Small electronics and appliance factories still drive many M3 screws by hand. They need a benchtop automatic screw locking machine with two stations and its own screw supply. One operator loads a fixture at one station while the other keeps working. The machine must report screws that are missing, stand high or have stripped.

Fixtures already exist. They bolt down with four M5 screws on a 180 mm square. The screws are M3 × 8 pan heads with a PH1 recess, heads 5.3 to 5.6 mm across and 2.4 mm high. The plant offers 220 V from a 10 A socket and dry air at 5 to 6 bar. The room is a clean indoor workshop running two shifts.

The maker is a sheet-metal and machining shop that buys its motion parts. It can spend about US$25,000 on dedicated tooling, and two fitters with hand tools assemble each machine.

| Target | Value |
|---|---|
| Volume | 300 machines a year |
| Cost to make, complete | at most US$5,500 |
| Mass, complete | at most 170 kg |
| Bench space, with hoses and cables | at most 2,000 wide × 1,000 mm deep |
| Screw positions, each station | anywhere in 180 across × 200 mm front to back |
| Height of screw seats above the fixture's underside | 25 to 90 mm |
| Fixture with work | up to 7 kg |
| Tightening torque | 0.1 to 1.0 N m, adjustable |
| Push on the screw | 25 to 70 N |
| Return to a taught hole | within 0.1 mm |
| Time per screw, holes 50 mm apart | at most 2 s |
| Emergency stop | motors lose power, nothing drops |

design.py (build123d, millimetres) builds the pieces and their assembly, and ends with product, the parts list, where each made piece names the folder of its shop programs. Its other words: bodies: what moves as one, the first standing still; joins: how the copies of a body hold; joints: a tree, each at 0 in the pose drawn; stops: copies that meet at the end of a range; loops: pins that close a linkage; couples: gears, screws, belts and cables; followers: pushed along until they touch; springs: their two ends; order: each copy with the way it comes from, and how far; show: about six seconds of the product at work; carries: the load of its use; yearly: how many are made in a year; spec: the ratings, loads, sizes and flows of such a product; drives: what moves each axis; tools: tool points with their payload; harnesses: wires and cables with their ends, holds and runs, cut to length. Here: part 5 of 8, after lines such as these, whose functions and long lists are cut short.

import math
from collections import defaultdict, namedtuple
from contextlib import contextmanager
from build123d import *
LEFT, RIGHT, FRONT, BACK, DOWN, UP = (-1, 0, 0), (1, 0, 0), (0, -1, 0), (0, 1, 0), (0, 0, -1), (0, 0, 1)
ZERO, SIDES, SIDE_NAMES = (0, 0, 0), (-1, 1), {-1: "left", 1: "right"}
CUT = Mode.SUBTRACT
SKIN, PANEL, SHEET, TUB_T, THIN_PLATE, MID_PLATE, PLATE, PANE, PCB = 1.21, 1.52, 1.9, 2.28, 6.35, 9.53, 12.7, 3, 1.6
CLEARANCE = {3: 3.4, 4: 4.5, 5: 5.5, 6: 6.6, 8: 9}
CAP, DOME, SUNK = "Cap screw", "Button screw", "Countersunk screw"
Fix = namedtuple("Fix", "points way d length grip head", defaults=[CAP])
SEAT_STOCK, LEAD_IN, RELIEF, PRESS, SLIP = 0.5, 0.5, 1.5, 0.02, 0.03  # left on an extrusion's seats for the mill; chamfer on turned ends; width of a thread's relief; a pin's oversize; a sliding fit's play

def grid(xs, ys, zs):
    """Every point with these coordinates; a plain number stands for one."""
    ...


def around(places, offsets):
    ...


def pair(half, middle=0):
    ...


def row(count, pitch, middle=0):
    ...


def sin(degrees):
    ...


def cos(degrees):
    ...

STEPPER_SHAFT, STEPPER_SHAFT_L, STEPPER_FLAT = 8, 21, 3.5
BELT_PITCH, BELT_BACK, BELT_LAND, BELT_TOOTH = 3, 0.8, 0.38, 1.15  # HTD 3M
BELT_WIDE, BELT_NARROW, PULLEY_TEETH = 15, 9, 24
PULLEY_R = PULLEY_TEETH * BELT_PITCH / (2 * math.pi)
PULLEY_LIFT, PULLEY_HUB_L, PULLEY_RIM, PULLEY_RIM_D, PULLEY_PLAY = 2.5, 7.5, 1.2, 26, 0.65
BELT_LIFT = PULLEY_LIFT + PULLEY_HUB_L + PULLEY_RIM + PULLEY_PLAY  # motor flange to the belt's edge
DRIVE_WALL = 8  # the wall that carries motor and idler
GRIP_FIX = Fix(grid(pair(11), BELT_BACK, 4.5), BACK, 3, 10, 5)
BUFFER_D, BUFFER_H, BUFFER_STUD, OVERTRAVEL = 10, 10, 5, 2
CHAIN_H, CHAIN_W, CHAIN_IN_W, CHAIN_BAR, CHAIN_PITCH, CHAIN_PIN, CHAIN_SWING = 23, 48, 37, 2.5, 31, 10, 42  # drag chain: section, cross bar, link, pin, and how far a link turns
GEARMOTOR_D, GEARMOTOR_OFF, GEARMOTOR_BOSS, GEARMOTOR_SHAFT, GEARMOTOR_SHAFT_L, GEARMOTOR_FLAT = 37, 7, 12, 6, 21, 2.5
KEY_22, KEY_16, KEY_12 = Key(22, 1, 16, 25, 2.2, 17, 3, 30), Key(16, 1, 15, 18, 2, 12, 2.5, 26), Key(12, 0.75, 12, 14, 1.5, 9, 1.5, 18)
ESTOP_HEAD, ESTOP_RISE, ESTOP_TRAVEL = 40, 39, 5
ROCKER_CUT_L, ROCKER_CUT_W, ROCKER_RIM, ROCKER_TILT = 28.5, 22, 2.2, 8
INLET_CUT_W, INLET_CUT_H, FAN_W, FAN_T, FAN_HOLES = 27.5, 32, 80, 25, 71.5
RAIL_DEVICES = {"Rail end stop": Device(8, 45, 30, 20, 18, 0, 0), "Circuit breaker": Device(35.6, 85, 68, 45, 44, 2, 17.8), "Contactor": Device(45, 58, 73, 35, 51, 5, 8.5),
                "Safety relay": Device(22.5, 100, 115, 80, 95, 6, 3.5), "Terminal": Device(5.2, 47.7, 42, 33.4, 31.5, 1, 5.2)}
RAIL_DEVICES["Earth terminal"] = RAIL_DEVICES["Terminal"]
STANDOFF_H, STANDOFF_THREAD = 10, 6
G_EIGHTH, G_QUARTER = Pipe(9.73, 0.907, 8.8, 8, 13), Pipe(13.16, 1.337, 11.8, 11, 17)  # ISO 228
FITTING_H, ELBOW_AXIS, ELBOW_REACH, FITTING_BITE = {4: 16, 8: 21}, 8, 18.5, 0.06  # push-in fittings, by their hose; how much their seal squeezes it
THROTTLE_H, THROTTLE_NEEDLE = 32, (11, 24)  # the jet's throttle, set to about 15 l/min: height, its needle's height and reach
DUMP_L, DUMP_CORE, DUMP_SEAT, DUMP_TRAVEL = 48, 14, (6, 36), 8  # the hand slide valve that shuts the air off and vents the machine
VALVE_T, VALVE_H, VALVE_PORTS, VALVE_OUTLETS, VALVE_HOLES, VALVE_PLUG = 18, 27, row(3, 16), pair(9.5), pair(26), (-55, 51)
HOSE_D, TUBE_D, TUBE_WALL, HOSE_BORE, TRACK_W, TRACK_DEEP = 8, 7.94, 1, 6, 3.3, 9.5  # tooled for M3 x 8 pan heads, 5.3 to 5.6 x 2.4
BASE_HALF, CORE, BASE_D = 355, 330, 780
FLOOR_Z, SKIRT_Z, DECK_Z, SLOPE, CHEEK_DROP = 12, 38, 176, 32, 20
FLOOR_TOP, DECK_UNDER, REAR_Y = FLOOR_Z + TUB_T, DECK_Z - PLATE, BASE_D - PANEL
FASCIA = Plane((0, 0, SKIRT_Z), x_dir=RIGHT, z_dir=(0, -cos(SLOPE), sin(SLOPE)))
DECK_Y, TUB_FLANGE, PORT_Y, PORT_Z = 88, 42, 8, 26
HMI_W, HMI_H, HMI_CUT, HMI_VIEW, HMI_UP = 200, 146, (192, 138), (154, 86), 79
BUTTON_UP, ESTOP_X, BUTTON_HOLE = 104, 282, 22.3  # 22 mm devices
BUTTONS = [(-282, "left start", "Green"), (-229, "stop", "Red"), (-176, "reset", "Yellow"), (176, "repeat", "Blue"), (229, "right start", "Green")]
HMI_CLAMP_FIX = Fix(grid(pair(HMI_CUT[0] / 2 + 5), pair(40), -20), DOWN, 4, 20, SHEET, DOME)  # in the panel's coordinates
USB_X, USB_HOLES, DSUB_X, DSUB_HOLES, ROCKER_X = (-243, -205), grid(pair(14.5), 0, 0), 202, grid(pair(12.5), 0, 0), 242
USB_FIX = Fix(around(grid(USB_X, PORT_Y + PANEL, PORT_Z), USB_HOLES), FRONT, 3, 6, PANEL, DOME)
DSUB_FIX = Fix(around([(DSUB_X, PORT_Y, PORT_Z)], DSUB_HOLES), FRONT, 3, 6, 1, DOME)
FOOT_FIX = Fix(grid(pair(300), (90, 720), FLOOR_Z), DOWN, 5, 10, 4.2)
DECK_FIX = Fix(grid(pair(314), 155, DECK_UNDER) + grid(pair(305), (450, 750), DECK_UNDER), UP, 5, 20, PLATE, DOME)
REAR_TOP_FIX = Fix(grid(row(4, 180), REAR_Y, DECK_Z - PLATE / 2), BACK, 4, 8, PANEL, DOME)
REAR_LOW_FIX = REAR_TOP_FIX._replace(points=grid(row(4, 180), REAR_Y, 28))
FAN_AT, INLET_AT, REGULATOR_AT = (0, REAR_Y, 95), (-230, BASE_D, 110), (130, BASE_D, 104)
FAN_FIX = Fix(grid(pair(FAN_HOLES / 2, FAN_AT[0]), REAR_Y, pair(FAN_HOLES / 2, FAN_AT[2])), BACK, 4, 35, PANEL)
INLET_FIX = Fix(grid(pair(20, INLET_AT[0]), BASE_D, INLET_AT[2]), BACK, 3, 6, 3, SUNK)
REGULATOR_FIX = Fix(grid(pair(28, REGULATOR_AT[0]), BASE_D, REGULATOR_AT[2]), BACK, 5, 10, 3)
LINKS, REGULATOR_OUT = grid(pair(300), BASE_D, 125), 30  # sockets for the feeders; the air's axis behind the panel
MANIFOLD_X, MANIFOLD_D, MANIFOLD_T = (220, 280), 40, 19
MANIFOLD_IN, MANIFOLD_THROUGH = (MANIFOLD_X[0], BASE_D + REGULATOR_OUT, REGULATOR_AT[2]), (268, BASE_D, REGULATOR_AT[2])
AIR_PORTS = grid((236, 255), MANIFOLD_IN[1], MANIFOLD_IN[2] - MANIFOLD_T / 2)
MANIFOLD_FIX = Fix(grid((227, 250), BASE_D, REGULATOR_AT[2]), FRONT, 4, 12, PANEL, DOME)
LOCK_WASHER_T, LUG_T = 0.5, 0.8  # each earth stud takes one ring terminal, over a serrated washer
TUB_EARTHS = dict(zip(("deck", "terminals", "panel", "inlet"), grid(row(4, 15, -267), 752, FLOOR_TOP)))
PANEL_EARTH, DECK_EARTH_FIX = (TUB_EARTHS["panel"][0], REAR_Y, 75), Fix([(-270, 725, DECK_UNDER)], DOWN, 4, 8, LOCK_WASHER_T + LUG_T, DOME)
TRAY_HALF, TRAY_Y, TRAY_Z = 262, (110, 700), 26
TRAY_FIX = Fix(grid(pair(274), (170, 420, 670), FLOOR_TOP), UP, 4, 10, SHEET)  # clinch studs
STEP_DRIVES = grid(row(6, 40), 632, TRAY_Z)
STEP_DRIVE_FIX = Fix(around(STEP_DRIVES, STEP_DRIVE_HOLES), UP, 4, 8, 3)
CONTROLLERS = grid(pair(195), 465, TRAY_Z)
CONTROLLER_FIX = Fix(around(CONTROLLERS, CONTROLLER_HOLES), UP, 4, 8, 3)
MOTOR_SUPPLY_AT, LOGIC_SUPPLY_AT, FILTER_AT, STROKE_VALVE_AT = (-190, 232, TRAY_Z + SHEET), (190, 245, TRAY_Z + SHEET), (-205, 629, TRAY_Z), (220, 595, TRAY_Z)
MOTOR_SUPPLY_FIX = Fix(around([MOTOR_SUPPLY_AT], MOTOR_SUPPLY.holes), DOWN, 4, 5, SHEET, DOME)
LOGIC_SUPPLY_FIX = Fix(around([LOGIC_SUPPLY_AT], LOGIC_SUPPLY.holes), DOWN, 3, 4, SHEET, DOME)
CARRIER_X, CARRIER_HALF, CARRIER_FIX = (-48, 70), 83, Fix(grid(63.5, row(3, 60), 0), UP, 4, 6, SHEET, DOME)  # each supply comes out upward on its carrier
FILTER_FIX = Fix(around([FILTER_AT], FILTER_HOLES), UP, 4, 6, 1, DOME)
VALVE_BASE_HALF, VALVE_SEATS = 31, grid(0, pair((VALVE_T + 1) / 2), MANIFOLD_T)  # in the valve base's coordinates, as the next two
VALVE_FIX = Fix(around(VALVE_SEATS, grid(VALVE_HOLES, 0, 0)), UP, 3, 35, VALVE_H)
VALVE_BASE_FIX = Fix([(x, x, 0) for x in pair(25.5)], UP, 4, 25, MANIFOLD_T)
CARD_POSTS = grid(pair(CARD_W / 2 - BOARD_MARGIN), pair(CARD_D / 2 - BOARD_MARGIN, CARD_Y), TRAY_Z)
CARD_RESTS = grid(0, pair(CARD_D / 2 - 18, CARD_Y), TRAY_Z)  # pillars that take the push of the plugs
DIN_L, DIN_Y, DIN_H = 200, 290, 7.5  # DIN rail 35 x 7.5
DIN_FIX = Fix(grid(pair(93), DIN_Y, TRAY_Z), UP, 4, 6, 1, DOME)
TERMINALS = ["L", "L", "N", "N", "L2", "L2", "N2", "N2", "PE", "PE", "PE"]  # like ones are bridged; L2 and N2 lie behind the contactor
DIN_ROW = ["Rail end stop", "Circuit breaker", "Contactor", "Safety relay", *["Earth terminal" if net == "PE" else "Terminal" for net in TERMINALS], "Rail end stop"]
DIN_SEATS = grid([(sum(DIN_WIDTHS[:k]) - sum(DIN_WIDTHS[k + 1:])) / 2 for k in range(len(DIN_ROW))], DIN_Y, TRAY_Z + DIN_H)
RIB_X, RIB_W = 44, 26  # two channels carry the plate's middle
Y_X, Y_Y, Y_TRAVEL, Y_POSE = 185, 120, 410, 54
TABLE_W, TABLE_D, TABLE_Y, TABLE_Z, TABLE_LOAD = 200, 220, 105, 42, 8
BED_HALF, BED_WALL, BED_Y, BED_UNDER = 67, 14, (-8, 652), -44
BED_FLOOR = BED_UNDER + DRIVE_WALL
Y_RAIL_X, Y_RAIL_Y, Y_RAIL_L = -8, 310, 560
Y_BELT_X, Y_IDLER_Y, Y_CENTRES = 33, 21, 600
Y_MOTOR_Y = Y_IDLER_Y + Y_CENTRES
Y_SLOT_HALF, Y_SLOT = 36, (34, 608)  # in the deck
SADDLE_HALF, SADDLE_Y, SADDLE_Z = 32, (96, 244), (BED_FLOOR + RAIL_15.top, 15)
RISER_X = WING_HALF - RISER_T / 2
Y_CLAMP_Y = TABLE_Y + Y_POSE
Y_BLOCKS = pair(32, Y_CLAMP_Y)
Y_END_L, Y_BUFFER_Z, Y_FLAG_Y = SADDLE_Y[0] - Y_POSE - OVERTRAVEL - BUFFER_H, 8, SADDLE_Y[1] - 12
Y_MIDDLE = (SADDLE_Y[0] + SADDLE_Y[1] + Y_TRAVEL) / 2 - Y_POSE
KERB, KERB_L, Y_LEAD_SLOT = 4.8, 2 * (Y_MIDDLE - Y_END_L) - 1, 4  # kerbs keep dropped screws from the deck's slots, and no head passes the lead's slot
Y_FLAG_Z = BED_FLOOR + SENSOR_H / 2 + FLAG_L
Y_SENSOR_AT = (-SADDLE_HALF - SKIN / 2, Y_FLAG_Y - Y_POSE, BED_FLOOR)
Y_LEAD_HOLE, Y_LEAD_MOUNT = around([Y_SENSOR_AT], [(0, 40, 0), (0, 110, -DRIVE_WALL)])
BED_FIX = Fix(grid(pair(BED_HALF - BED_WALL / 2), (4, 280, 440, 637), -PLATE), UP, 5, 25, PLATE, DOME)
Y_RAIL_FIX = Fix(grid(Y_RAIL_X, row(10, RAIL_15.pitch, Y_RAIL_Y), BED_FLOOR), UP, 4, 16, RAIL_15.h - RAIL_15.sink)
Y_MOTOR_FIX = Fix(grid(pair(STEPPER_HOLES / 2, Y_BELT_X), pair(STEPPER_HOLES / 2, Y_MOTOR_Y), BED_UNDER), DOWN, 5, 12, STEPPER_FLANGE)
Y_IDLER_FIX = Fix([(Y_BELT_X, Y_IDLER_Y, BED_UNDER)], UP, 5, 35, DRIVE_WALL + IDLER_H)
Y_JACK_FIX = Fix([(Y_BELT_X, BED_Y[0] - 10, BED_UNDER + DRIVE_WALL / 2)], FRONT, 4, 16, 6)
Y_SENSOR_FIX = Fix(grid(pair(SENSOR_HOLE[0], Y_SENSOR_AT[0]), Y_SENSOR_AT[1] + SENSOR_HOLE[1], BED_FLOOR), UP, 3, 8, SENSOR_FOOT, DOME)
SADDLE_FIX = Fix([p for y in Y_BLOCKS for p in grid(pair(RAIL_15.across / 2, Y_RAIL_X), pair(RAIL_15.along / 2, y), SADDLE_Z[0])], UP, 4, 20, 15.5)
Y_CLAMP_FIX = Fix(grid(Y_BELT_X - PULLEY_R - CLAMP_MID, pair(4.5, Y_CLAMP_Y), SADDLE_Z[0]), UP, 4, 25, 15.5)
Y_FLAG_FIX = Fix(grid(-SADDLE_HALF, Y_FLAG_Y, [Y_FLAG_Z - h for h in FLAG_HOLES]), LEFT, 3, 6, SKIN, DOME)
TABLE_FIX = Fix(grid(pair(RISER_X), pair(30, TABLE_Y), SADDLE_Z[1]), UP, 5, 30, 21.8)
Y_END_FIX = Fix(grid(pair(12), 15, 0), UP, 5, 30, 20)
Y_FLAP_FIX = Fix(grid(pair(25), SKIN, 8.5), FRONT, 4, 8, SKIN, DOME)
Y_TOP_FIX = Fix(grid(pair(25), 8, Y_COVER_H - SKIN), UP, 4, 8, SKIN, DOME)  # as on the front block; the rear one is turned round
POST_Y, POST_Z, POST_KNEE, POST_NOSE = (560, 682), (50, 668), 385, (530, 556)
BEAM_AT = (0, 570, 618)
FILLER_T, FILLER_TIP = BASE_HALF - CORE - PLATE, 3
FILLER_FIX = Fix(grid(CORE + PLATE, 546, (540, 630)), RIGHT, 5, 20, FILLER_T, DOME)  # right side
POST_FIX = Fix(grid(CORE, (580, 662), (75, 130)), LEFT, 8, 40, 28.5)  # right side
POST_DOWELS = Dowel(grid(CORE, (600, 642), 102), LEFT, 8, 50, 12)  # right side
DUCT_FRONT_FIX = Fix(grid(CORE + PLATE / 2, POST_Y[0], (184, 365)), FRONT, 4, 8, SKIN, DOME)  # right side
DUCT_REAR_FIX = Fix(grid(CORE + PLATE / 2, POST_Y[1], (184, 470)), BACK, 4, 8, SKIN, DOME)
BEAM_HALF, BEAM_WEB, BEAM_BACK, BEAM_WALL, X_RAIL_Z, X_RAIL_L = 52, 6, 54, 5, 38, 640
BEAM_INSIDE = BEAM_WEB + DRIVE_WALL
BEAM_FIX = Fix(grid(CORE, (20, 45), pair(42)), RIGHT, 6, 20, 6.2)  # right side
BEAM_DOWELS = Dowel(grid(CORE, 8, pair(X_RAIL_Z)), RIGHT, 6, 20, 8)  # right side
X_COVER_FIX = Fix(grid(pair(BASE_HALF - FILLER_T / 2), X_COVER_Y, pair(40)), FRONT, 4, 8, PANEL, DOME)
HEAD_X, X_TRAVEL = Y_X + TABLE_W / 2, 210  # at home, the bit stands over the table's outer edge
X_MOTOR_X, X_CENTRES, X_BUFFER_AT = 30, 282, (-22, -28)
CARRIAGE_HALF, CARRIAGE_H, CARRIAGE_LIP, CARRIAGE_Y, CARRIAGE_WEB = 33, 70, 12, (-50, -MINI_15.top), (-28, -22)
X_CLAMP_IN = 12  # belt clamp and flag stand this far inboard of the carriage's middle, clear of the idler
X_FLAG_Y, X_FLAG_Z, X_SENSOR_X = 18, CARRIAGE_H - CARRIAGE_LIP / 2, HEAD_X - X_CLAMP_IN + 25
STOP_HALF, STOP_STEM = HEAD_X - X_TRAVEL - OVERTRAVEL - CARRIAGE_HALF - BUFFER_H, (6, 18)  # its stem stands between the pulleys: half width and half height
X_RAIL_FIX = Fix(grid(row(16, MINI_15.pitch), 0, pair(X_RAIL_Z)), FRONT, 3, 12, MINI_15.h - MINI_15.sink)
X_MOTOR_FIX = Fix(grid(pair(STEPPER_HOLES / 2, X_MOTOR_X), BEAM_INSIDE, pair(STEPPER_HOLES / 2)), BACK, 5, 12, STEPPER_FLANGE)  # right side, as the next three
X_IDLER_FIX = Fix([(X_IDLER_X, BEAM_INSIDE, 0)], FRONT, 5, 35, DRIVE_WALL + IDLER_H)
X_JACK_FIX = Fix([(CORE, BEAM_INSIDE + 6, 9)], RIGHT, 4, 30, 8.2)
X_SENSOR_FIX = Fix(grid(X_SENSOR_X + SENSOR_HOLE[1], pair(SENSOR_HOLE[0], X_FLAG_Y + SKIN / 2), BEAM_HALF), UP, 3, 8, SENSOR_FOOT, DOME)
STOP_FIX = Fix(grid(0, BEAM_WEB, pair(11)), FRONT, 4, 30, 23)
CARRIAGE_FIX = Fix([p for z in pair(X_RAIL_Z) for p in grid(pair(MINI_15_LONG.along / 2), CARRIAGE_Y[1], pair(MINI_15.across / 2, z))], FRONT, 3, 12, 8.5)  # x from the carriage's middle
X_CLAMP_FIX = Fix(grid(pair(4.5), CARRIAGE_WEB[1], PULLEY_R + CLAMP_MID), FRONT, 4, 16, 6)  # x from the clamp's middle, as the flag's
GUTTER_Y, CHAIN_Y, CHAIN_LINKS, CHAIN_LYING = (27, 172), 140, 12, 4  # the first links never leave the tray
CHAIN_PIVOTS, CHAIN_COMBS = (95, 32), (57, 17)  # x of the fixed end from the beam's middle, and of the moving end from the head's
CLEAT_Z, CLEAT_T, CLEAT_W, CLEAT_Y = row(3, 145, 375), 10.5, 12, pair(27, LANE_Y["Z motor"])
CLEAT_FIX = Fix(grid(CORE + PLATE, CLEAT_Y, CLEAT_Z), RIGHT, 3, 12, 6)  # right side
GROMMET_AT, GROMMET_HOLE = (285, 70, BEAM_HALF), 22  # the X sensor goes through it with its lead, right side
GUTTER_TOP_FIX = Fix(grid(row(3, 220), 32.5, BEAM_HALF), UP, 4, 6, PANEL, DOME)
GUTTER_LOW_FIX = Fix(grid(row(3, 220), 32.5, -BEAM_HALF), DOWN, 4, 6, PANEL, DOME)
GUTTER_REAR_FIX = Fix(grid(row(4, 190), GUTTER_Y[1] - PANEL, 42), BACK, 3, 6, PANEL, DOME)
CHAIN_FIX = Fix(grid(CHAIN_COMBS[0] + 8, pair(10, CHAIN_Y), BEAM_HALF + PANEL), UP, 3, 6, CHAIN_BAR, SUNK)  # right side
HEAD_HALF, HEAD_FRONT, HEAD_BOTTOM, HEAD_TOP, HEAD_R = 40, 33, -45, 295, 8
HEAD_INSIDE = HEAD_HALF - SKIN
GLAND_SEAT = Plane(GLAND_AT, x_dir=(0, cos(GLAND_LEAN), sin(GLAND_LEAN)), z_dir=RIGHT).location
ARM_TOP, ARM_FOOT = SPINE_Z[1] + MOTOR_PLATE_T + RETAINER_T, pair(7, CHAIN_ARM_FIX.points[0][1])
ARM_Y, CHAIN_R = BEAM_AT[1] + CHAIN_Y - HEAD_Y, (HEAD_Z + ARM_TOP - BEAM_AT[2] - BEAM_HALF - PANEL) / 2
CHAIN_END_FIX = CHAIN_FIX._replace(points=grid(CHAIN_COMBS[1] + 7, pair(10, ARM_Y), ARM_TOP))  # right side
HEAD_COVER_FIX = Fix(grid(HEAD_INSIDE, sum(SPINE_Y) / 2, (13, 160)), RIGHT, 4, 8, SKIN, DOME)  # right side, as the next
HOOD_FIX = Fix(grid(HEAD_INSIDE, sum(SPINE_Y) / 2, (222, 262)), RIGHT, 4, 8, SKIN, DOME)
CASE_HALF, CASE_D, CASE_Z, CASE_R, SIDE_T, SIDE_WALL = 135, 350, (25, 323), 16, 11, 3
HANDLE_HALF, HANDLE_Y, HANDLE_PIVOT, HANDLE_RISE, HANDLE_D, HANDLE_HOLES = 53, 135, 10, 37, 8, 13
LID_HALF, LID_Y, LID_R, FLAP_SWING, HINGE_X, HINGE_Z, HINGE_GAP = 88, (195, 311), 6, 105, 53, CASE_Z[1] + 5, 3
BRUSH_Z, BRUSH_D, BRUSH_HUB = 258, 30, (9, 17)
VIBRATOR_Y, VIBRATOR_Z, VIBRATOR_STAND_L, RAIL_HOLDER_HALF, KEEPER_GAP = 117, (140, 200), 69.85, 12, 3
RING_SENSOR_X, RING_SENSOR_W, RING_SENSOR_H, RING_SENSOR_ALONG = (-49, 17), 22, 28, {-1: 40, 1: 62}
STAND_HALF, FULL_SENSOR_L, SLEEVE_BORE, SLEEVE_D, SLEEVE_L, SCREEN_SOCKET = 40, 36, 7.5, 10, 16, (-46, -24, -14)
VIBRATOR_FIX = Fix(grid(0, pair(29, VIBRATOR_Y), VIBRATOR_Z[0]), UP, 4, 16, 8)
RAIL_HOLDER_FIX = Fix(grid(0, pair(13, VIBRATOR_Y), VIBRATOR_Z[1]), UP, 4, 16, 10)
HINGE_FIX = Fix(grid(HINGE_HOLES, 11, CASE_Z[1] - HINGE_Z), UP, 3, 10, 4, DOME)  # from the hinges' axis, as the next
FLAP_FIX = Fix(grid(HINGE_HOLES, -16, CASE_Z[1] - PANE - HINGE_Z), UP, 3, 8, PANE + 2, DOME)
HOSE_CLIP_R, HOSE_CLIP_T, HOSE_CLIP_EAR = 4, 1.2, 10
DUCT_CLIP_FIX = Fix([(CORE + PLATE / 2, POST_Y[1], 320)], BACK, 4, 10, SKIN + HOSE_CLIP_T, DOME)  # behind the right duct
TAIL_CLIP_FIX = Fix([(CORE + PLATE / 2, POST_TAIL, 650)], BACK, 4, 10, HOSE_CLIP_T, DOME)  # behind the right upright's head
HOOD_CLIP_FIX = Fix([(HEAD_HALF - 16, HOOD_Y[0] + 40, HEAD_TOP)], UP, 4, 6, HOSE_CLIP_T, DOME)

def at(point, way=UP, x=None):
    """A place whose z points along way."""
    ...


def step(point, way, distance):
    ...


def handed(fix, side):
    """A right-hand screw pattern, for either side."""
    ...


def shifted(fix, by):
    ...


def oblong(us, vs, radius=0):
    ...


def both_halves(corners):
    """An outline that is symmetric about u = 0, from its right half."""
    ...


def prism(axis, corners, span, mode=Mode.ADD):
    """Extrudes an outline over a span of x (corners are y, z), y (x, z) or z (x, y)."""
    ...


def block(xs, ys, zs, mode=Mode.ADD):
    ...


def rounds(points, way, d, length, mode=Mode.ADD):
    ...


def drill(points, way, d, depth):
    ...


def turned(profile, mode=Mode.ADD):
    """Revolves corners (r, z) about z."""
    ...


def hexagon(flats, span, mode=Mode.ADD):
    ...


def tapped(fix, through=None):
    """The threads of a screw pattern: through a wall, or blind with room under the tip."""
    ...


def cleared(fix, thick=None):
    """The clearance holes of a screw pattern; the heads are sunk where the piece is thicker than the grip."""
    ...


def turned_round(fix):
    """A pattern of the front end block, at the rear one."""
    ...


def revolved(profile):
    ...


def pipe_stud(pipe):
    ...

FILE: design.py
def make_throttle():
    level, reach = THROTTLE_NEEDLE
    with BuildPart() as valve:  # for 4 mm hose; the needle has a lock nut and a knurled head
        pipe_stud(G_EIGHTH)
        rounds([ZERO], UP, 11, THROTTLE_H)
        for d, start, end in ((9, 0, 13), (4, 13, reach - 6), (8, reach - 6, reach)):
            rounds([(0, start, level)], BACK, d, end - start)
        drill([(0, 0, THROTTLE_H)], DOWN, 4 - FITTING_BITE, 13)
        drill([(0, 0, THROTTLE_H)], DOWN, 2, THROTTLE_H + G_EIGHTH.deep)
    return valve.part


def make_silencer():
    with BuildPart() as silencer:  # its needle sets the cylinders' speed
        pipe_stud(G_EIGHTH)
        turned([(0, 4), (5.5, 4), (5.5, 13, 1), (2, 13), (2, 22), (0, 22)])
        hexagon(7, (13, 15))  # lock nut
        block(pair(2), pair(0.4), (20.5, 22), CUT)
    return silencer.part


def make_dump_valve():
    with BuildPart() as valve:
        pipe_stud(G_QUARTER)
        rounds([ZERO], UP, DUMP_CORE, DUMP_L)
        for span in ((0, DUMP_SEAT[0]), (DUMP_SEAT[1], DUMP_L)):
            hexagon(G_QUARTER.flats + 2, span)
        drill([(0, 0, DUMP_L)], DOWN, G_QUARTER.d, G_QUARTER.deep)  # G1/4
        drill([(0, 0, DUMP_L)], DOWN, 7, DUMP_L + G_QUARTER.deep)
    return valve.part


def make_dump_sleeve():
    """Drawn open."""
    low, top = DUMP_SEAT[0], DUMP_SEAT[1] - DUMP_TRAVEL
    with BuildPart() as sleeve:
        turned([(DUMP_CORE / 2 + SLIP, low), (13, low, 1), (13, top, 1), (DUMP_CORE / 2 + SLIP, top)])
        for z in row(3, 5, (low + top) / 2):
            turned(oblong((12, 13), pair(1, z)), CUT)  # grip
    return sleeve.part


def make_port_plug():
    with BuildPart() as plug:
        pipe_stud(G_EIGHTH)
    return plug.part


def make_regulator():
    """y is up, z out from the wall."""
    with BuildPart() as unit:
        prism("z", oblong(pair(35), pair(10), 3), (0, REGULATOR_FIX.grip))
        prism("y", oblong(pair(20), (REGULATOR_FIX.grip, 50), 4), pair(16))
        rounds([(0, 0, REGULATOR_OUT)], BACK, 28, 58)  # knob
        rounds([(0, 0, REGULATOR_OUT)], FRONT, 34, 76)  # bowl
        rounds([(0, 0, REGULATOR_OUT)], FRONT, 10, 88)  # drain
        rounds([(0, 0, 50)], UP, 40, 18)  # gauge
        drill(grid((-20, 7), 0, REGULATOR_OUT), RIGHT, G_QUARTER.d, 13)  # G1/4
        drill([(-20, 0, REGULATOR_OUT)], RIGHT, 6, 40)
        drill([(x - REGULATOR_AT[0], 0, 0) for x, _, _ in REGULATOR_FIX.points], UP, CLEARANCE[5], REGULATOR_FIX.grip)
    return unit.part


def make_air_bulkhead():
    with BuildPart() as union:  # M14 x 1, for 8 mm hose
        hexagon(17, (0, 4))
        turned([(0, -20), (7, -20), (7, 10), (0, 10)])
        drill([(0, 0, -20), (0, 0, -3)], UP, HOSE_D - FITTING_BITE, 13)
        drill([(0, 0, -20)], UP, 6, 30)
    return union.part


def make_air_fitting():
    with BuildPart() as fitting:  # M5, for 4 mm hose
        hexagon(8, (0, 4))
        turned([(0, -4), (2.5, -4), (2.5, 0), (3.9, 0), (3.9, 16), (0, 16)])
        drill([(0, 0, 3)], UP, 4.1, 13)
        drill([(0, 0, -4)], UP, 2.5, 7)
    return fitting.part


def make_air_elbow():
    top = ELBOW_AXIS + 5
    with BuildPart() as elbow:  # a banjo on a hollow screw M5; the 4 mm hose leaves along x
        turned([(0, -3.5), (2.5, -3.5), (2.5, 0), (4, 0), (4, 2.5), (5, 2.5), (5, top), (0, top)])
        hexagon(8, (top, top + 3))
        rounds([(0, 0, ELBOW_AXIS)], RIGHT, 9, ELBOW_REACH)
        drill([(-2, 0, ELBOW_AXIS)], RIGHT, 4.1, ELBOW_REACH + 2)
        drill([(0, 0, -4)], UP, 2.5, ELBOW_AXIS + 4)
    return elbow.part


# ---------------------------------------------------------------- Bought: on the feeders

def make_rail_sensor():
    return revolved(oblong((0, 2.5), (12 - FULL_SENSOR_L, 12)))


def make_vibrator():
    """In the feeder's coordinates: two leaning leaf springs carry the top plate over the coil."""
    low, top = VIBRATOR_Z
    with BuildPart() as unit:
        block(pair(18), pair(35, VIBRATOR_Y), (low, low + VIBRATOR_FIX.grip))
        block(pair(18), pair(24, VIBRATOR_Y), (top - 9, top))
        block(pair(16), pair(10, VIBRATOR_Y), (low, top - 16))
        for y in pair(18, VIBRATOR_Y):
            prism("x", [(y - 6, low + 4), (y - 4, low + 4), (y + 6, top - 4), (y + 4, top - 4)], pair(15))
        cleared(VIBRATOR_FIX)
        tapped(RAIL_HOLDER_FIX, 8)
    return unit.part


def make_brush():
    low, top = BRUSH_HUB
    with BuildPart() as brush:
        rounds([(0, 0, low)], UP, 16, top - low + 10)
        with Locations((0, 0, top + 5)):
            with PolarLocations(BRUSH_D / 2 - 4, 16):
                Box(7.9, 1.6, 10)  # tufts
        drill([(0, 0, low)], UP, GEARMOTOR_SHAFT, top - low + 10)
        drill([(0, 0, sum(BRUSH_HUB) / 2)], BACK, 4, 8)
    return brush.part


def make_ring_sensor():
    with BuildPart() as sensor:
        prism("y", oblong(RING_SENSOR_X, pair(RING_SENSOR_H / 2), 2), pair(RING_SENSOR_W / 2))
        drill([(0, 0, -RING_SENSOR_H / 2)], UP, HOSE_D, RING_SENSOR_H)
        drill([ZERO], RIGHT, 4, RING_SENSOR_X[1])
    return sensor.part


def make_handle_foot():
    r, plate = HANDLE_D / 2, HANDLE_PIVOT - HANDLE_D / 2
    with BuildPart() as foot:
        prism("z", oblong(pair(14), pair(20), 7), (0, plate))
        fillet(foot.edges().group_by(Axis.Z)[-1], 2)
        prism("x", both_halves([(11, plate), (7, HANDLE_PIVOT + 8, 5)]), pair(9))
        block(pair(r + 0.1), (-20, r), (plate, HANDLE_PIVOT + 8), CUT)
        drill([(-8, 0, HANDLE_PIVOT)], RIGHT, 4.1, 16)
        drill(grid(0, pair(HANDLE_HOLES), 0), UP, 4, plate - 0.5)
    return foot.part


def make_handle():
    """z = 0 on its pivots."""
    with BuildPart() as bail:
        with BuildLine() as path:
            FilletPolyline((-HANDLE_HALF, 0, 0), (-HANDLE_HALF, 0, HANDLE_RISE), (HANDLE_HALF, 0, HANDLE_RISE), (HANDLE_HALF, 0, 0), radius=12)
        with BuildSketch(Plane((-HANDLE_HALF, 0, 0))):
            Circle(HANDLE_D / 2)
        sweep(path=path.wire())
        rounds(grid([x - 3 for x in pair(HANDLE_HALF)], 0, 0), RIGHT, HANDLE_D - 0.4, 6)
        rounds(grid([x - 7.9 for x in pair(HANDLE_HALF)], 0, 0), RIGHT, 4, 15.8)
    return bail.part


def make_hinge_base():
    """On the hinge's axis; its horns stop the flap."""
    floor, top = CASE_Z[1] - HINGE_Z, FLAP_FIX.points[0][2] + FLAP_FIX.grip
    horn = [(-r * cos(FLAP_SWING) + top * sin(FLAP_SWING), r * sin(FLAP_SWING) + top * cos(FLAP_SWING)) for r in (5.5, 2)]
    with BuildPart() as leaf:
        prism("z", oblong(pair(15), (4, 17), 2), (floor, floor + HINGE_FIX.grip))
        for span in ((-15, -6.1), (6.1, 15)):
            prism("x", [(0, floor), (7, floor), (7, floor + HINGE_FIX.grip), *horn], span)
            rounds([(span[0], 0, 0)], RIGHT, 7, span[1] - span[0])
        rounds([(-15, 0, 0)], RIGHT, 3, 30)
        cleared(shifted(HINGE_FIX, (-HINGE_X, 0, 0)))
    return leaf.part


def make_hinge_leaf():
    span = [FLAP_FIX.points[0][2] + z for z in (PANE, FLAP_FIX.grip)]
    with BuildPart() as leaf:
        prism("z", oblong(pair(15), (-22, -3.7), 2), span)
        prism("x", [(-3.7, span[0]), (0, span[1]), (0, 0), (-8, span[1])], pair(6))
        rounds([(-6, 0, 0)], RIGHT, 7, 12)
        drill([(-6, 0, 0)], RIGHT, 3.06, 12)
        cleared(shifted(FLAP_FIX, (-HINGE_X, 0, 0)))
    return leaf.part


# ---------------------------------------------------------------- Assembly: places, bodies, joints and order

PLACES, BODIES = defaultdict(list), defaultdict(list, frame=[])
ORDER, JOINS, JOINTS, STOPS, COUPLES, FOLLOWERS, LOOPS, SPRINGS, DRIVES, TOOLS, HARNESSES, PLATE_TIES = ([] for _ in range(12))
OPEN_GROUPS, OUT_OF_TUB = [ORDER], (0, 0, 200)

class Module:
    """Places copies in its own coordinates, on one body, and notes the order in which they go in."""

    def __init__(self, origin=Location(), body="frame", name=None):
        self.origin, self.body, self.name = origin, body, name

    def sub(self, place):
        return Module(self.origin * place, self.body)

    def point(self, point):
        return [round(v, 4) for v in (self.origin * Pos(Vector(point))).position]

    def way(self, way):
        return [round(v, 6) for v in (self.origin * Pos(Vector(way))).position - self.origin.position]

    def copy(self, name, place=Location()):
        PLACES[name].append(self.origin * place)
        BODIES[self.body].append(f"{name}-{len(PLACES[name])}")
        return BODIES[self.body][-1]

    def nearest(self, name, point=ZERO):
        """The copy of a piece whose origin lies nearest this point, as a module with its name."""
        k, place = min(enumerate(PLACES[name], 1), key=lambda entry: math.dist(tuple(entry[1].position), self.point(point)))
        return Module(place, name=f"{name}-{k}")

    def put(self, copies, way=None, travel=0, then=None, **how):
        """then: the rest of the way out, in the machine's coordinates."""
        if way:
            how = {"path": [[v * travel for v in self.way(way)], list(then)]} if then else {"from": self.way(way), "travel": travel}
        OPEN_GROUPS[-1].append({"put": list(copies), **how})
        return copies

    def fit(self, name, way=None, travel=0, place=Location(), **how):
        return self.put([self.copy(name, place)], way, travel, **how)[0]

    def fit_all(self, name, way, travel, places, **how):
        return self.put([self.copy(name, place) for place in places], way, travel, **how)

    def screws(self, *patterns, lift=1, **how):
        for fix in patterns:
            seats = [at(step(point, fix.way, fix.grip), fix.way) for point in fix.points]
            self.fit_all(f"{fix.head} M{fix.d}x{fix.length}", fix.way, fix.length + lift, seats, **how)

    def dowels(self, pattern, piece, **how):
        """They are tight in this piece."""
        tips = [at(step(point, pattern.way, -pattern.deep), pattern.way) for point in pattern.points]
        join("press", piece, *self.fit_all(f"Dowel {pattern.d}x{pattern.length}", pattern.way, pattern.length + 15, tips, **how))

    def set_screws(self, tips, way, length, travel=10):
        self.fit_all(f"Set screw M4x{length}", way, travel, [at(step(tip, way, length), way) for tip in tips])

    def buffer(self, point, way):
        return self.fit("Buffer", way, BUFFER_STUD + 1, at(point, way))

    def tie_mounts(self, host, points, way, along):
        join("glue", host, *self.fit_all("Tie mount", way, 10, [at(point, way, along) for point in points]))

    def fittings(self, name, points, way):
        return self.fit_all(name, way, 12, [at(point, way) for point in points])

    @contextmanager
    def group(self, name, way=None, travel=0, **how):
        """What is put inside this block is built aside, and goes in as one."""
        OPEN_GROUPS.append([])
        yield
        ORDER.append({"group": name, "steps": OPEN_GROUPS.pop()})
        self.put(["@" + name], way, travel, **how)

    def joint(self, name, kind, point, axis, span=None, **more):
        """The module that moves on this one."""
        JOINTS.append({"name": name, "type": kind, "on": self.body, "moves": name, "at": self.point(point), "axis": self.way(axis), **({"range": list(span)} if span else {}), **more})
        return Module(self.origin, name)

    def stops(self, low, high=None):
        """The copies that meet at the two ends of this module's joint."""
        span = next(joint["range"] for joint in JOINTS if joint["name"] == self.body)
        STOPS.extend({"joint": self.body, "at": end, "between": list(copies)} for end, copies in zip(span, (low, high or low)))

    def holds_by(self, copies):
        next(joint for joint in JOINTS if joint["name"] == self.body)["holds_by"] = list(copies)

    def driven_by(self, unit, rated, peak, speed):
        DRIVES.append({"joint": self.body, "by": list(unit), "rated": rated, "peak": peak, "speed": speed, "brake": False})

    def via(self, *points):
        return [self.point(point) for point in points]


def join(how, first, *others):
    JOINS.extend([other, first, how] for other in others)


def last_step():
    return OPEN_GROUPS[-1][-1]["put"][0]


def turned_about(y, side):
    """In its place on the right; on the left, turned round about x = 0 and this y."""
    return Location() if side > 0 else Pos(0, 2 * y, 0) * Rot(0, 0, 180)


def with_overtravel(travel, pose=0):
    return (-pose - OVERTRAVEL, travel - pose + OVERTRAVEL)


def fit_guide(fixed, moving, rail, kind, seat, blocks, pattern, travel):
    """A rail with its screws; the two blocks slide on from its +x end, with their grease ports outward."""
    fixed.sub(seat).fit(rail, UP, 30)
    fixed.screws(pattern)
    for side, x in zip(SIDES, blocks):
        moving.sub(seat).fit(kind, RIGHT, travel - x, Pos(x, 0, 0) * turned_about(0, side))


def fit_pulley(shaft, name):
    pulley = shaft.fit(name, UP, 25, Pos(0, 0, PULLEY_LIFT))
    height = PULLEY_LIFT + PULLEY_HUB_L / 2
    shaft.set_screws([(0, STEPPER_FLAT, height)], BACK, 4)
    shaft.set_screws([(STEPPER_SHAFT / 2, 0, height)], RIGHT, 4)
    return pulley


def fit_stepper(mount, axis, motor, pulley, turn=0):
    """A motor with its pulley; mount has z along the shaft, and the case is turned to bring its socket round."""
    rotor = mount.joint(f"{axis} motor", "hinge", ZERO, UP)
    with mount.group(f"{axis} motor", DOWN, 100):
        unit = mount.put([mount.copy(motor, Rot(0, 0, turn)), rotor.copy(f"{motor} shaft")])
        pulley = fit_pulley(rotor, pulley)
    return unit, pulley


def fit_belt_drive(mount, slide, centres, turn):
    """Motor and idler of an X or Y axis; mount has x toward the idler."""
    unit, pulley = fit_stepper(mount, slide.body, "Axis motor", "Axis pulley", turn)
    slide.driven_by(unit, 80, 165, 500)
    post = mount.sub(Pos(centres, 0, DRIVE_WALL))
    wheel = post.joint(f"{slide.body} idler", "hinge", ZERO, UP)
    _, idler = post.put([post.copy("Idler core"), wheel.copy("Idler")], UP, 25)
    return pulley, idler


def fit_belt(mount, slide, name, pulley, idler):
    belt = mount.fit(name, place=Pos(0, 0, BELT_LIFT), in_place="wound")
    COUPLES.append({"follows": f"{slide.body} idler", "drive": f"{slide.body} motor", "between": [idler, pulley], "belt": belt})
    return belt


def fit_belt_clamp(seat, pulley, belt, turn):
    with seat.group(f"{seat.body} belt clamp", UP, 20):
        seat.fit("Belt clamp")
        grip = seat.fit("Belt grip", FRONT, 10)
        seat.screws(GRIP_FIX)
    COUPLES.append({"follows": f"{seat.body} motor", "drive": seat.body, "ratio": turn * 360 / (PULLEY_TEETH * BELT_PITCH), "between": [pulley, grip], "belt": belt})


def fit_key(panel, name, kind, key, thick, **how):
    cap = panel.joint(name, "slide", ZERO, DOWN, (0, key.travel))
    unit = panel.put([panel.copy(f"{kind} body"), cap.copy(f"{kind} cap")], UP, key.depth + 10)
    cap.holds_by(unit)
    panel.fit(f"Panel nut M{key.d}", DOWN, 70, at((0, 0, -thick), DOWN), **how)


def fit_rear_port(panel, name, nut):
    panel.fit(name, UP, 25)
    panel.fit(nut, DOWN, 25, at((0, 0, -PANEL), DOWN))


def fit_board(module, name, posts):
    middle = sum(map(Vector, posts), Vector()) / len(posts)
    module.fit_all("Standoff", UP, 10, [Pos(p) for p in posts])
    module.fit(name, UP, 20, Pos(step(middle, UP, STANDOFF_H)))
    module.screws(shifted(Fix(posts, UP, 3, 6, PCB, DOME), (0, 0, STANDOFF_H)))


def fit_valves(seat, name, outlets):
    """Two valves on their base, with what is screwed into their outlets. The first outlet of each has air while its coil is off."""
    first, supply, second = grid(VALVE_PORTS, VALVE_BASE_HALF, MANIFOLD_T / 2)
    with seat.group(f"{name} valves", UP, 80):
        seat.fit("Valve base")
        seat.fit_all("Solenoid valve", UP, 30, [Pos(p) for p in VALVE_SEATS])
        seat.screws(VALVE_FIX)
        for piece, point in zip(outlets, around(VALVE_SEATS, grid(VALVE_OUTLETS, 0, VALVE_H))):
            seat.fittings(piece, [point], UP)
        seat.fittings("Supply fitting", [supply], BACK)
        seat.fittings("Silencer", [first, second], BACK)
    seat.screws(VALVE_BASE_FIX)


def build_tub(base):
    tub = base.fit("Tub")
    for fix, way in ((FOOT_FIX, UP), (DECK_FIX, DOWN)):
        join("press", tub, *base.fit_all("Clinch nut", way, 30, [at(step(p, way, TUB_T), way) for p in fix.points], then=(0, BASE_D, 0)))
    join("press", tub, *base.fit_all("Clinch stud", DOWN, 12, [Pos(step(p, DOWN, TUB_T)) for p in [*TRAY_FIX.points, *TUB_EARTHS.values()]]))
    join("weld", tub, *base.fit_all("Floor rib", UP, 200, [Pos(x, 0, 0) for x in pair(RIB_X)]))
    cheeks = [base.fit("Left cheek", LEFT, 40), base.fit("Right cheek", RIGHT, 40)]
    for side, cheek_copy in zip(SIDES, cheeks):
        join("weld", cheek_copy, base.fit("Cheek end", BACK, 20, turned_about(REAR_Y - PANEL / 2, side)))
    join("weld", tub, *cheeks, base.fit("Port plate", FRONT, 30))
    join("weld", base.fit("Front panel", FRONT, 100), tub, *cheeks)
    base.fit_all("Base foot", DOWN, 10, [Pos(p) for p in FOOT_FIX.points])
    base.screws(FOOT_FIX)
    for side in SIDES:
        base.fit("Upright block", (-side, 0, 0), 60, turned_about(sum(POST_Y) / 2, side))
        post = base.fit(f"{SIDE_NAMES[side].title()} upright", UP, 140)
        base.screws(handed(POST_FIX, side), lift=25, then=OUT_OF_TUB)
        base.dowels(handed(POST_DOWELS, side), post, then=OUT_OF_TUB)


def build_electrics(base):
    with base.group("electrics", UP, 700):
        base.fit("Electrics plate")
        rail = base.fit("DIN rail", UP, 20, Pos(0, DIN_Y, TRAY_Z))
        base.screws(DIN_FIX)
        devices = [base.fit(name, RIGHT, DIN_L / 2 - seat[0] + 30, Pos(seat)) for name, seat in zip(DIN_ROW, DIN_SEATS)]
        join("clamp", rail, devices[0], devices[-1])
        for net in dict.fromkeys(TERMINALS):
            k = DIN_ROW.index("Terminal") + TERMINALS.index(net)
            join("press", devices[k], base.fit("Earth bridge" if net == "PE" else "Terminal bridge", UP, 20, Pos(step(DIN_SEATS[k], UP, RAIL_DEVICES["Terminal"].depth))))
        for side, name, point, pattern in ((-1, "Motor supply", MOTOR_SUPPLY_AT, MOTOR_SUPPLY_FIX), (1, "Logic supply", LOGIC_SUPPLY_AT, LOGIC_SUPPLY_FIX)):
            seat = base.sub(Pos(step(point, DOWN, SHEET)) * turned_about(0, -side))
            with seat.group(name.lower(), UP, 130):
                seat.fit("Supply carrier")
                base.fit(name, UP, 20, Pos(point))
                base.screws(pattern)
            seat.screws(CARRIER_FIX)
        for name, points, pattern in (("Mains filter", [FILTER_AT], FILTER_FIX), ("Step drive", STEP_DRIVES, STEP_DRIVE_FIX), ("Driver controller", CONTROLLERS, CONTROLLER_FIX)):
            base.fit_all(name, UP, 80, [Pos(p) for p in points])
            base.screws(pattern)
        base.fit_all("Board rest", UP, 10, [Pos(p) for p in CARD_RESTS])
        fit_board(base, "Motion card", CARD_POSTS)
        fit_valves(base.sub(Pos(STROKE_VALVE_AT)), "stroke", ["Valve fitting"] * 4)
    base.fittings("Lock washer", TUB_EARTHS.values(), UP)
    base.fittings("Nut M4", [step(p, UP, SHEET) for p in TRAY_FIX.points] + [step(p, UP, LOCK_WASHER_T + LUG_T) for p in TUB_EARTHS.values()], UP)


def build_controls(base):
    panel = base.sub(FASCIA.location * Pos(0, HMI_UP, 0))
    case, glass = panel.put([panel.copy("Touch panel"), panel.copy("Touch panel glass")], UP, 50)
    join("glue", case, glass)
    for point in HMI_CLAMP_FIX.points:
        side = math.copysign(1, point[0])
        join("clamp", case, panel.fit("Touch panel clip", (side, 0, 0), 6, Pos(step(point, UP, 2)) * turned_about(0, side), then=(0, 200, 200)))
    panel.screws(HMI_CLAMP_FIX, then=(0, 200, 200))
    for x, name, colour in BUTTONS:
        fit_key(base.sub(FASCIA.location * Pos(x, BUTTON_UP, 0)), name, f"{colour} button", KEY_22, SHEET, then=step(OUT_OF_TUB, LEFT, x / 3))
    seat = base.sub(FASCIA.location * Pos(ESTOP_X, BUTTON_UP, 0))
    head = seat.joint("emergency stop", "slide", ZERO, DOWN, (0, ESTOP_TRAVEL))
    unit = seat.put([seat.copy("Emergency stop body"), head.copy("Emergency stop head")], UP, 20)
    head.holds_by(unit)
    seat.fit("Emergency stop nut", DOWN, 80, at((0, 0, -SHEET), DOWN), then=step(OUT_OF_TUB, LEFT, ESTOP_X / 3))
    seat.fit("Emergency stop contacts", DOWN, 70, then=step(OUT_OF_TUB, LEFT, ESTOP_X / 3))
    base.fit_all("USB socket", BACK, 120, [at((x, PORT_Y + PANEL, PORT_Z), FRONT, RIGHT) for x in USB_X], then=OUT_OF_TUB)
    base.fit("Debug socket", FRONT, 30, at((DSUB_X, PORT_Y, PORT_Z), FRONT, RIGHT))
    base.screws(USB_FIX, DSUB_FIX)
    seat = base.sub(at((ROCKER_X, PORT_Y, PORT_Z), FRONT, RIGHT))
    rocker = seat.joint("mains switch", "hinge", (0, 0, ROCKER_RIM / 2), FRONT, (0, 2 * ROCKER_TILT))
    unit = seat.put([seat.copy("Mains switch"), rocker.copy("Mains switch rocker")], UP, 40)
    rocker.holds_by(unit)
    join("snap", "Port plate-1", unit[0])


def build_rear_panel(base):
    with base.group("rear panel", BACK, 60):
        panel = base.fit("Rear panel")
        join("press", panel, *base.fit_all("Clinch nut", FRONT, 10, [at(step(p, FRONT, PANEL), FRONT) for p in REGULATOR_FIX.points]))
        frame = base.sub(at(FAN_AT, FRONT, RIGHT))
        rotor = frame.joint("fan", "hinge", ZERO, UP)
        rotor.driven_by(frame.put([frame.copy("Fan frame"), rotor.copy("Fan rotor")], UP, 20), 0.004, 0.008, 18000)
        base.screws(FAN_FIX)
        base.fit_all("Nut M4", FRONT, 12, [at(step(p, FRONT, FAN_T), FRONT) for p in FAN_FIX.points])
        base.fit("Mains inlet", BACK, 40, at(INLET_AT, BACK, LEFT))
        base.fit("Filter regulator", BACK, 20, at(REGULATOR_AT, BACK, LEFT))
        base.screws(INLET_FIX, REGULATOR_FIX)
        for point in LINKS:
            fit_rear_port(base.sub(at(point, BACK)), "Link socket", "Panel nut M16")
        inlet = base.sub(at(step(REGULATOR_AT, (-20, REGULATOR_OUT, 0), 1), LEFT))
        sleeve = inlet.joint("air shut-off", "slide", ZERO, UP, (0, DUMP_TRAVEL))
        unit = inlet.put([inlet.copy("Dump valve"), sleeve.copy("Dump valve sleeve")], UP, 12)
        sleeve.stops(unit)
        sleeve.holds_by(unit)
        inlet.fittings("Regulator fitting", [(0, 0, DUMP_L)], UP)
        base.fittings("Regulator fitting", [step(REGULATOR_AT, (20, REGULATOR_OUT, 0), 1)], RIGHT)
        base.fit("Air manifold", BACK, 20)
        base.screws(MANIFOLD_FIX)
        for points, way in (([MANIFOLD_IN], LEFT), ([MANIFOLD_THROUGH], FRONT), (AIR_PORTS, DOWN)):
            base.fittings("Supply fitting", points, way)
        join("press", panel, base.fit("Clinch stud", BACK, 12, at(step(PANEL_EARTH, BACK, PANEL), FRONT)))
        base.fittings("Lock washer", [PANEL_EARTH], FRONT)
        base.fittings("Nut M4", [step(PANEL_EARTH, FRONT, LOCK_WASHER_T + LUG_T)], FRONT)
    base.screws(REAR_TOP_FIX, REAR_LOW_FIX)


def build_y_axis(base, side):
    bed = base.sub(Pos(side * Y_X, Y_Y, DECK_Z))
    table = bed.joint(f"{SIDE_NAMES[side]} y", "slide", (Y_RAIL_X, Y_CLAMP_Y, BED_FLOOR), BACK, with_overtravel(Y_TRAVEL, Y_POSE))
    mount = bed.sub(at((Y_BELT_X, Y_MOTOR_Y, BED_UNDER), UP, FRONT))
    with bed.group(f"{table.body} bed", DOWN, 40):
        bed.tie_mounts(bed.fit("Y bed"), [Y_LEAD_MOUNT], DOWN, BACK)
        fit_guide(bed, table, "Y rail", "Y rail block", at((Y_RAIL_X, Y_RAIL_Y, BED_FLOOR), UP, FRONT), sorted(Y_RAIL_Y - y for y in Y_BLOCKS), Y_RAIL_FIX, 360)
        pulley, idler = fit_belt_drive(mount, table, Y_CENTRES, 90 - 90 * side)
        bed.fit("Y tensioner", DOWN, 20)
        bed.screws(Y_MOTOR_FIX, Y_IDLER_FIX, Y_JACK_FIX)
        belt = fit_belt(mount, table, "Y belt", pulley, idler)
        bed.fit("Home sensor", UP, 30, Pos(Y_SENSOR_AT))
        bed.screws(Y_SENSOR_FIX)
    bed.screws(BED_FIX)
    join("glue", "Deck-1", *bed.fit_all("Kerb", UP, 20, [Pos(x, Y_MIDDLE, KERB / 2) for x in pair(Y_SLOT_HALF + 1 + KERB / 2)]))
    with table.group(f"{table.body} saddle", UP, 50):
        saddle = table.fit("Saddle")
        fit_belt_clamp(table.sub(at((Y_BELT_X - PULLEY_R, Y_CLAMP_Y, SADDLE_Z[0]), DOWN, FRONT)), pulley, belt, -1)
        table.fit("Flag", LEFT, 10, at((-SADDLE_HALF, Y_FLAG_Y, Y_FLAG_Z), LEFT, DOWN))
        table.screws(Y_CLAMP_FIX, Y_FLAG_FIX)
    table.screws(SADDLE_FIX)
    buffers = []
    for end in (bed.sub(turned_about(Y_MIDDLE, 1)), bed.sub(turned_about(Y_MIDDLE, -1))):
        with end.group(f"{table.body} end block {len(buffers) + 1}", UP, 30):
            end.fit("Y end block")
            buffers.append((saddle, end.buffer((0, Y_END_L, Y_BUFFER_Z), BACK)))
        end.screws(Y_END_FIX)
    table.stops(*buffers)
    bed.fit("Y cover", UP, 40)
    bed.screws(Y_FLAP_FIX, turned_round(Y_TOP_FIX))
    table.fit_all("Table riser", UP, 30, [Pos(x, TABLE_Y, SADDLE_Z[1]) for x in pair(RISER_X)])
    TOOLS.append({"on": table.fit("Table", UP, 30, Pos(0, TABLE_Y, TABLE_Z)), "at": table.point((0, TABLE_Y, TABLE_Z)), "payload_kg": TABLE_LOAD})
    table.screws(TABLE_FIX)


def build_bridge(base):
    """Gives the two X carriages."""
    beam = base.sub(Pos(BEAM_AT))
    slides = {side: beam.joint(f"{SIDE_NAMES[side]} x", "slide", (side * HEAD_X, 0, 0), (-side, 0, 0), with_overtravel(X_TRAVEL)).sub(Pos(side * HEAD_X, 0, 0)) for side in SIDES}
    outer = {side: beam.buffer((side * CORE, *X_BUFFER_AT), (-side, 0, 0)) for side in SIDES}
    with beam.group("beam", UP, 140):
        beam.fit("Beam")
        beam.fit_all("X rail", FRONT, 20, [at((0, 0, z), FRONT, RIGHT) for z in pair(X_RAIL_Z)])
        beam.screws(X_RAIL_FIX)
        with beam.group("middle stop", FRONT, 40):
            beam.fit("Middle stop")
            inner = {side: beam.buffer((side * STOP_HALF, *X_BUFFER_AT), (side, 0, 0)) for side in SIDES}
        beam.screws(STOP_FIX)
        for side, slide in slides.items():
            out = (side, 0, 0)
            slide.fit_all("X rail block", out, 100, [at((0, 0, z), FRONT, RIGHT) for z in pair(X_RAIL_Z)])
            mount = beam.sub(at((side * X_MOTOR_X, BEAM_INSIDE, 0), FRONT, out))
            pulley, idler = fit_belt_drive(mount, slide, X_CENTRES, 90)
            beam.fit("X tensioner", out, 40, turned_about(BEAM_INSIDE + 6, side))
            beam.screws(handed(X_MOTOR_FIX, side), handed(X_IDLER_FIX, side))
            belt = fit_belt(mount, slide, "X belt", pulley, idler)
            with slide.group(f"{slide.body} carriage", FRONT, 60):
                carriage = slide.fit("X carriage")
                inboard = slide.sub(Pos(-side * X_CLAMP_IN, 0, 0))
                fit_belt_clamp(inboard.sub(at((0, CARRIAGE_WEB[1], PULLEY_R), BACK, LEFT)), pulley, belt, side)
                inboard.screws(X_CLAMP_FIX)
            slide.screws(CARRIAGE_FIX)
            slide.stops((carriage, outer[side]), (carriage, inner[side]))
            beam.fit("Home sensor", out, 40, at((side * X_SENSOR_X, X_FLAG_Y + SKIN / 2, BEAM_HALF), UP, (0, -side, 0)))
            beam.screws(handed(X_SENSOR_FIX, side))
    for side in SIDES:
        beam.screws(handed(BEAM_FIX, side), handed(X_JACK_FIX, side))
        beam.dowels(handed(BEAM_DOWELS, side), "Beam-1")
        base.fit("Upright filler", (side, 0, 0), 20, Pos((side - 1) * (BASE_HALF - FILLER_T / 2), 0, 0))
        base.screws(handed(FILLER_FIX, side))
    beam.fit("Beam cover", FRONT, 30)
    beam.screws(X_COVER_FIX)
    return slides


def zero_of(rising, low, high):
    """Where a rising function passes zero."""
    while high - low > 1e-5:
        middle = (low + high) / 2
        low, high = (middle, high) if rising(middle) < 0 else (low, middle)
    return low


def chain_pins(bend):
    """(x, z) of a chain's pins, from the fixed end along the tray, round a bend at this x, and back."""
    def place(along):
        turn = min(max(along / CHAIN_R, 0), math.pi)
        return bend + CHAIN_R * math.sin(turn) - abs(along - CHAIN_R * turn), CHAIN_R * (1 - math.cos(turn))

    marks = [CHAIN_PIVOTS[0] - bend]
    for _ in range(CHAIN_LINKS):
        last = place(marks[-1])
        marks.append(zero_of(lambda along: math.dist(place(along), last) - CHAIN_PITCH, marks[-1], marks[-1] + 2 * CHAIN_PITCH))
    return [place(mark) for mark in marks]


def chain_links(travel):
    """x, z and slope of each link, with the head this far from home."""
    pins = chain_pins(zero_of(lambda bend: chain_pins(bend)[-1][0] - HEAD_X - CHAIN_PIVOTS[1] + travel, CHAIN_PIVOTS[0], CORE))
    return [(x, z, math.degrees(math.atan2(w - z, u - x))) for (x, z), (u, w) in zip(pins, pins[1:])]


def chain_bends(axis, travel):
    """The angles at the hinges of an X axis's chain."""
    slopes = [0] + [slope for _, _, slope in chain_links(travel)[CHAIN_LYING:]]
    return {f"{axis} chain {k}": after - before for k, (before, after) in enumerate(zip(slopes, slopes[1:]), 1)}


def fit_chain(beam, head, side):
    seat = beam.sub(Pos(0, CHAIN_Y, BEAM_HALF + PANEL + CHAIN_H / 2) * turned_about(0, side))
    end = head.sub(Pos(0, ARM_Y, ARM_TOP + CHAIN_H / 2) * turned_about(0, side))
    seat.fit("Drag chain", UP, 30)
    beam.screws(handed(CHAIN_FIX, side))
    end.fit("Chain end", UP, 30)
    head.screws(handed(CHAIN_END_FIX, side))
    places = [Pos(x, 0, z) * Rot(0, -slope, 0) for x, z, slope in chain_links(0)]
    for place in places[:CHAIN_LYING]:
        seat.fit("Chain link", place=place, in_place="opened")
    for place, (name, bend) in zip(places[CHAIN_LYING:], chain_bends(head.body, 0).items()):
        seat = seat.joint(name, "hinge", place.position, FRONT, (-bend, CHAIN_SWING - bend), limp=True)
        seat.fit("Chain link", place=place, in_place="opened")
    LOOPS.append({"between": [seat.body, head.body], "at": end.point((CHAIN_PIVOTS[1], 0, 0)), "axis": list(BACK)})


def fit_chains(base, heads):
    beam = base.sub(Pos(BEAM_AT))
    tray = beam.fit("Chain tray", BACK, 220)
    beam.screws(GUTTER_TOP_FIX)
    for side, head in heads.items():
        join("snap", tray, beam.fit("Grommet", DOWN, 20, Pos(side * GROMMET_AT[0], *GROMMET_AT[1:])))
        fit_chain(beam, head, side)
        base.fit_all("Cable cleat", (side, 0, 0), 20, [at((side * (CORE + PLATE), 0, z), (side, 0, 0), (0, 0, -side)) for z in CLEAT_Z])
        base.screws(handed(CLEAT_FIX, side))


def close_head(head):
    with head.group(f"{head.body} head cover", UP, 350):
        join("weld", head.fit("Head cover"), head.fit("Head cap", UP, 10))
    with head.group(f"{head.body} motor hood", UP, 120):
        join("weld", head.fit("Motor hood"), head.fit("Hood gland side", RIGHT, 10), head.fit("Hood side", LEFT, 10, Pos(-HEAD_HALF - HEAD_INSIDE, 0, 0)))
        for name, way in (("Hood socket", LEFT), ("Connector nut", RIGHT), ("Angle connector", RIGHT)):
            head.fit(name, way, 15, GLAND_SEAT)
        head.fit("Hose clip", UP, 10, Pos(HOOD_CLIP_FIX.points[0]))
        head.screws(HOOD_CLIP_FIX)
        head.fit("Nut M4", DOWN, 10, at(step(HOOD_CLIP_FIX.points[0], DOWN, SKIN), DOWN))
    head.screws(*[handed(pattern, hand) for hand in SIDES for pattern in (HEAD_COVER_FIX, HOOD_FIX)])


def close_bridge(base):
    beam = base.sub(Pos(BEAM_AT))
    for side in SIDES:
        base.fit(f"{SIDE_NAMES[side].title()} duct", (side, 0, 0), 40)
        clips = [handed(fix, side) for fix in (DUCT_CLIP_FIX, TAIL_CLIP_FIX)]
        base.fit_all("Hose clip", BACK, 10, [at(step(fix.points[0], BACK, fix.grip - HOSE_CLIP_T), BACK, (side, 0, 0)) for fix in clips])
        base.screws(handed(DUCT_FRONT_FIX, side), handed(DUCT_REAR_FIX, side), *clips)
    beam.fit("Tray cover", BACK, 220)
    beam.screws(GUTTER_LOW_FIX, GUTTER_REAR_FIX)
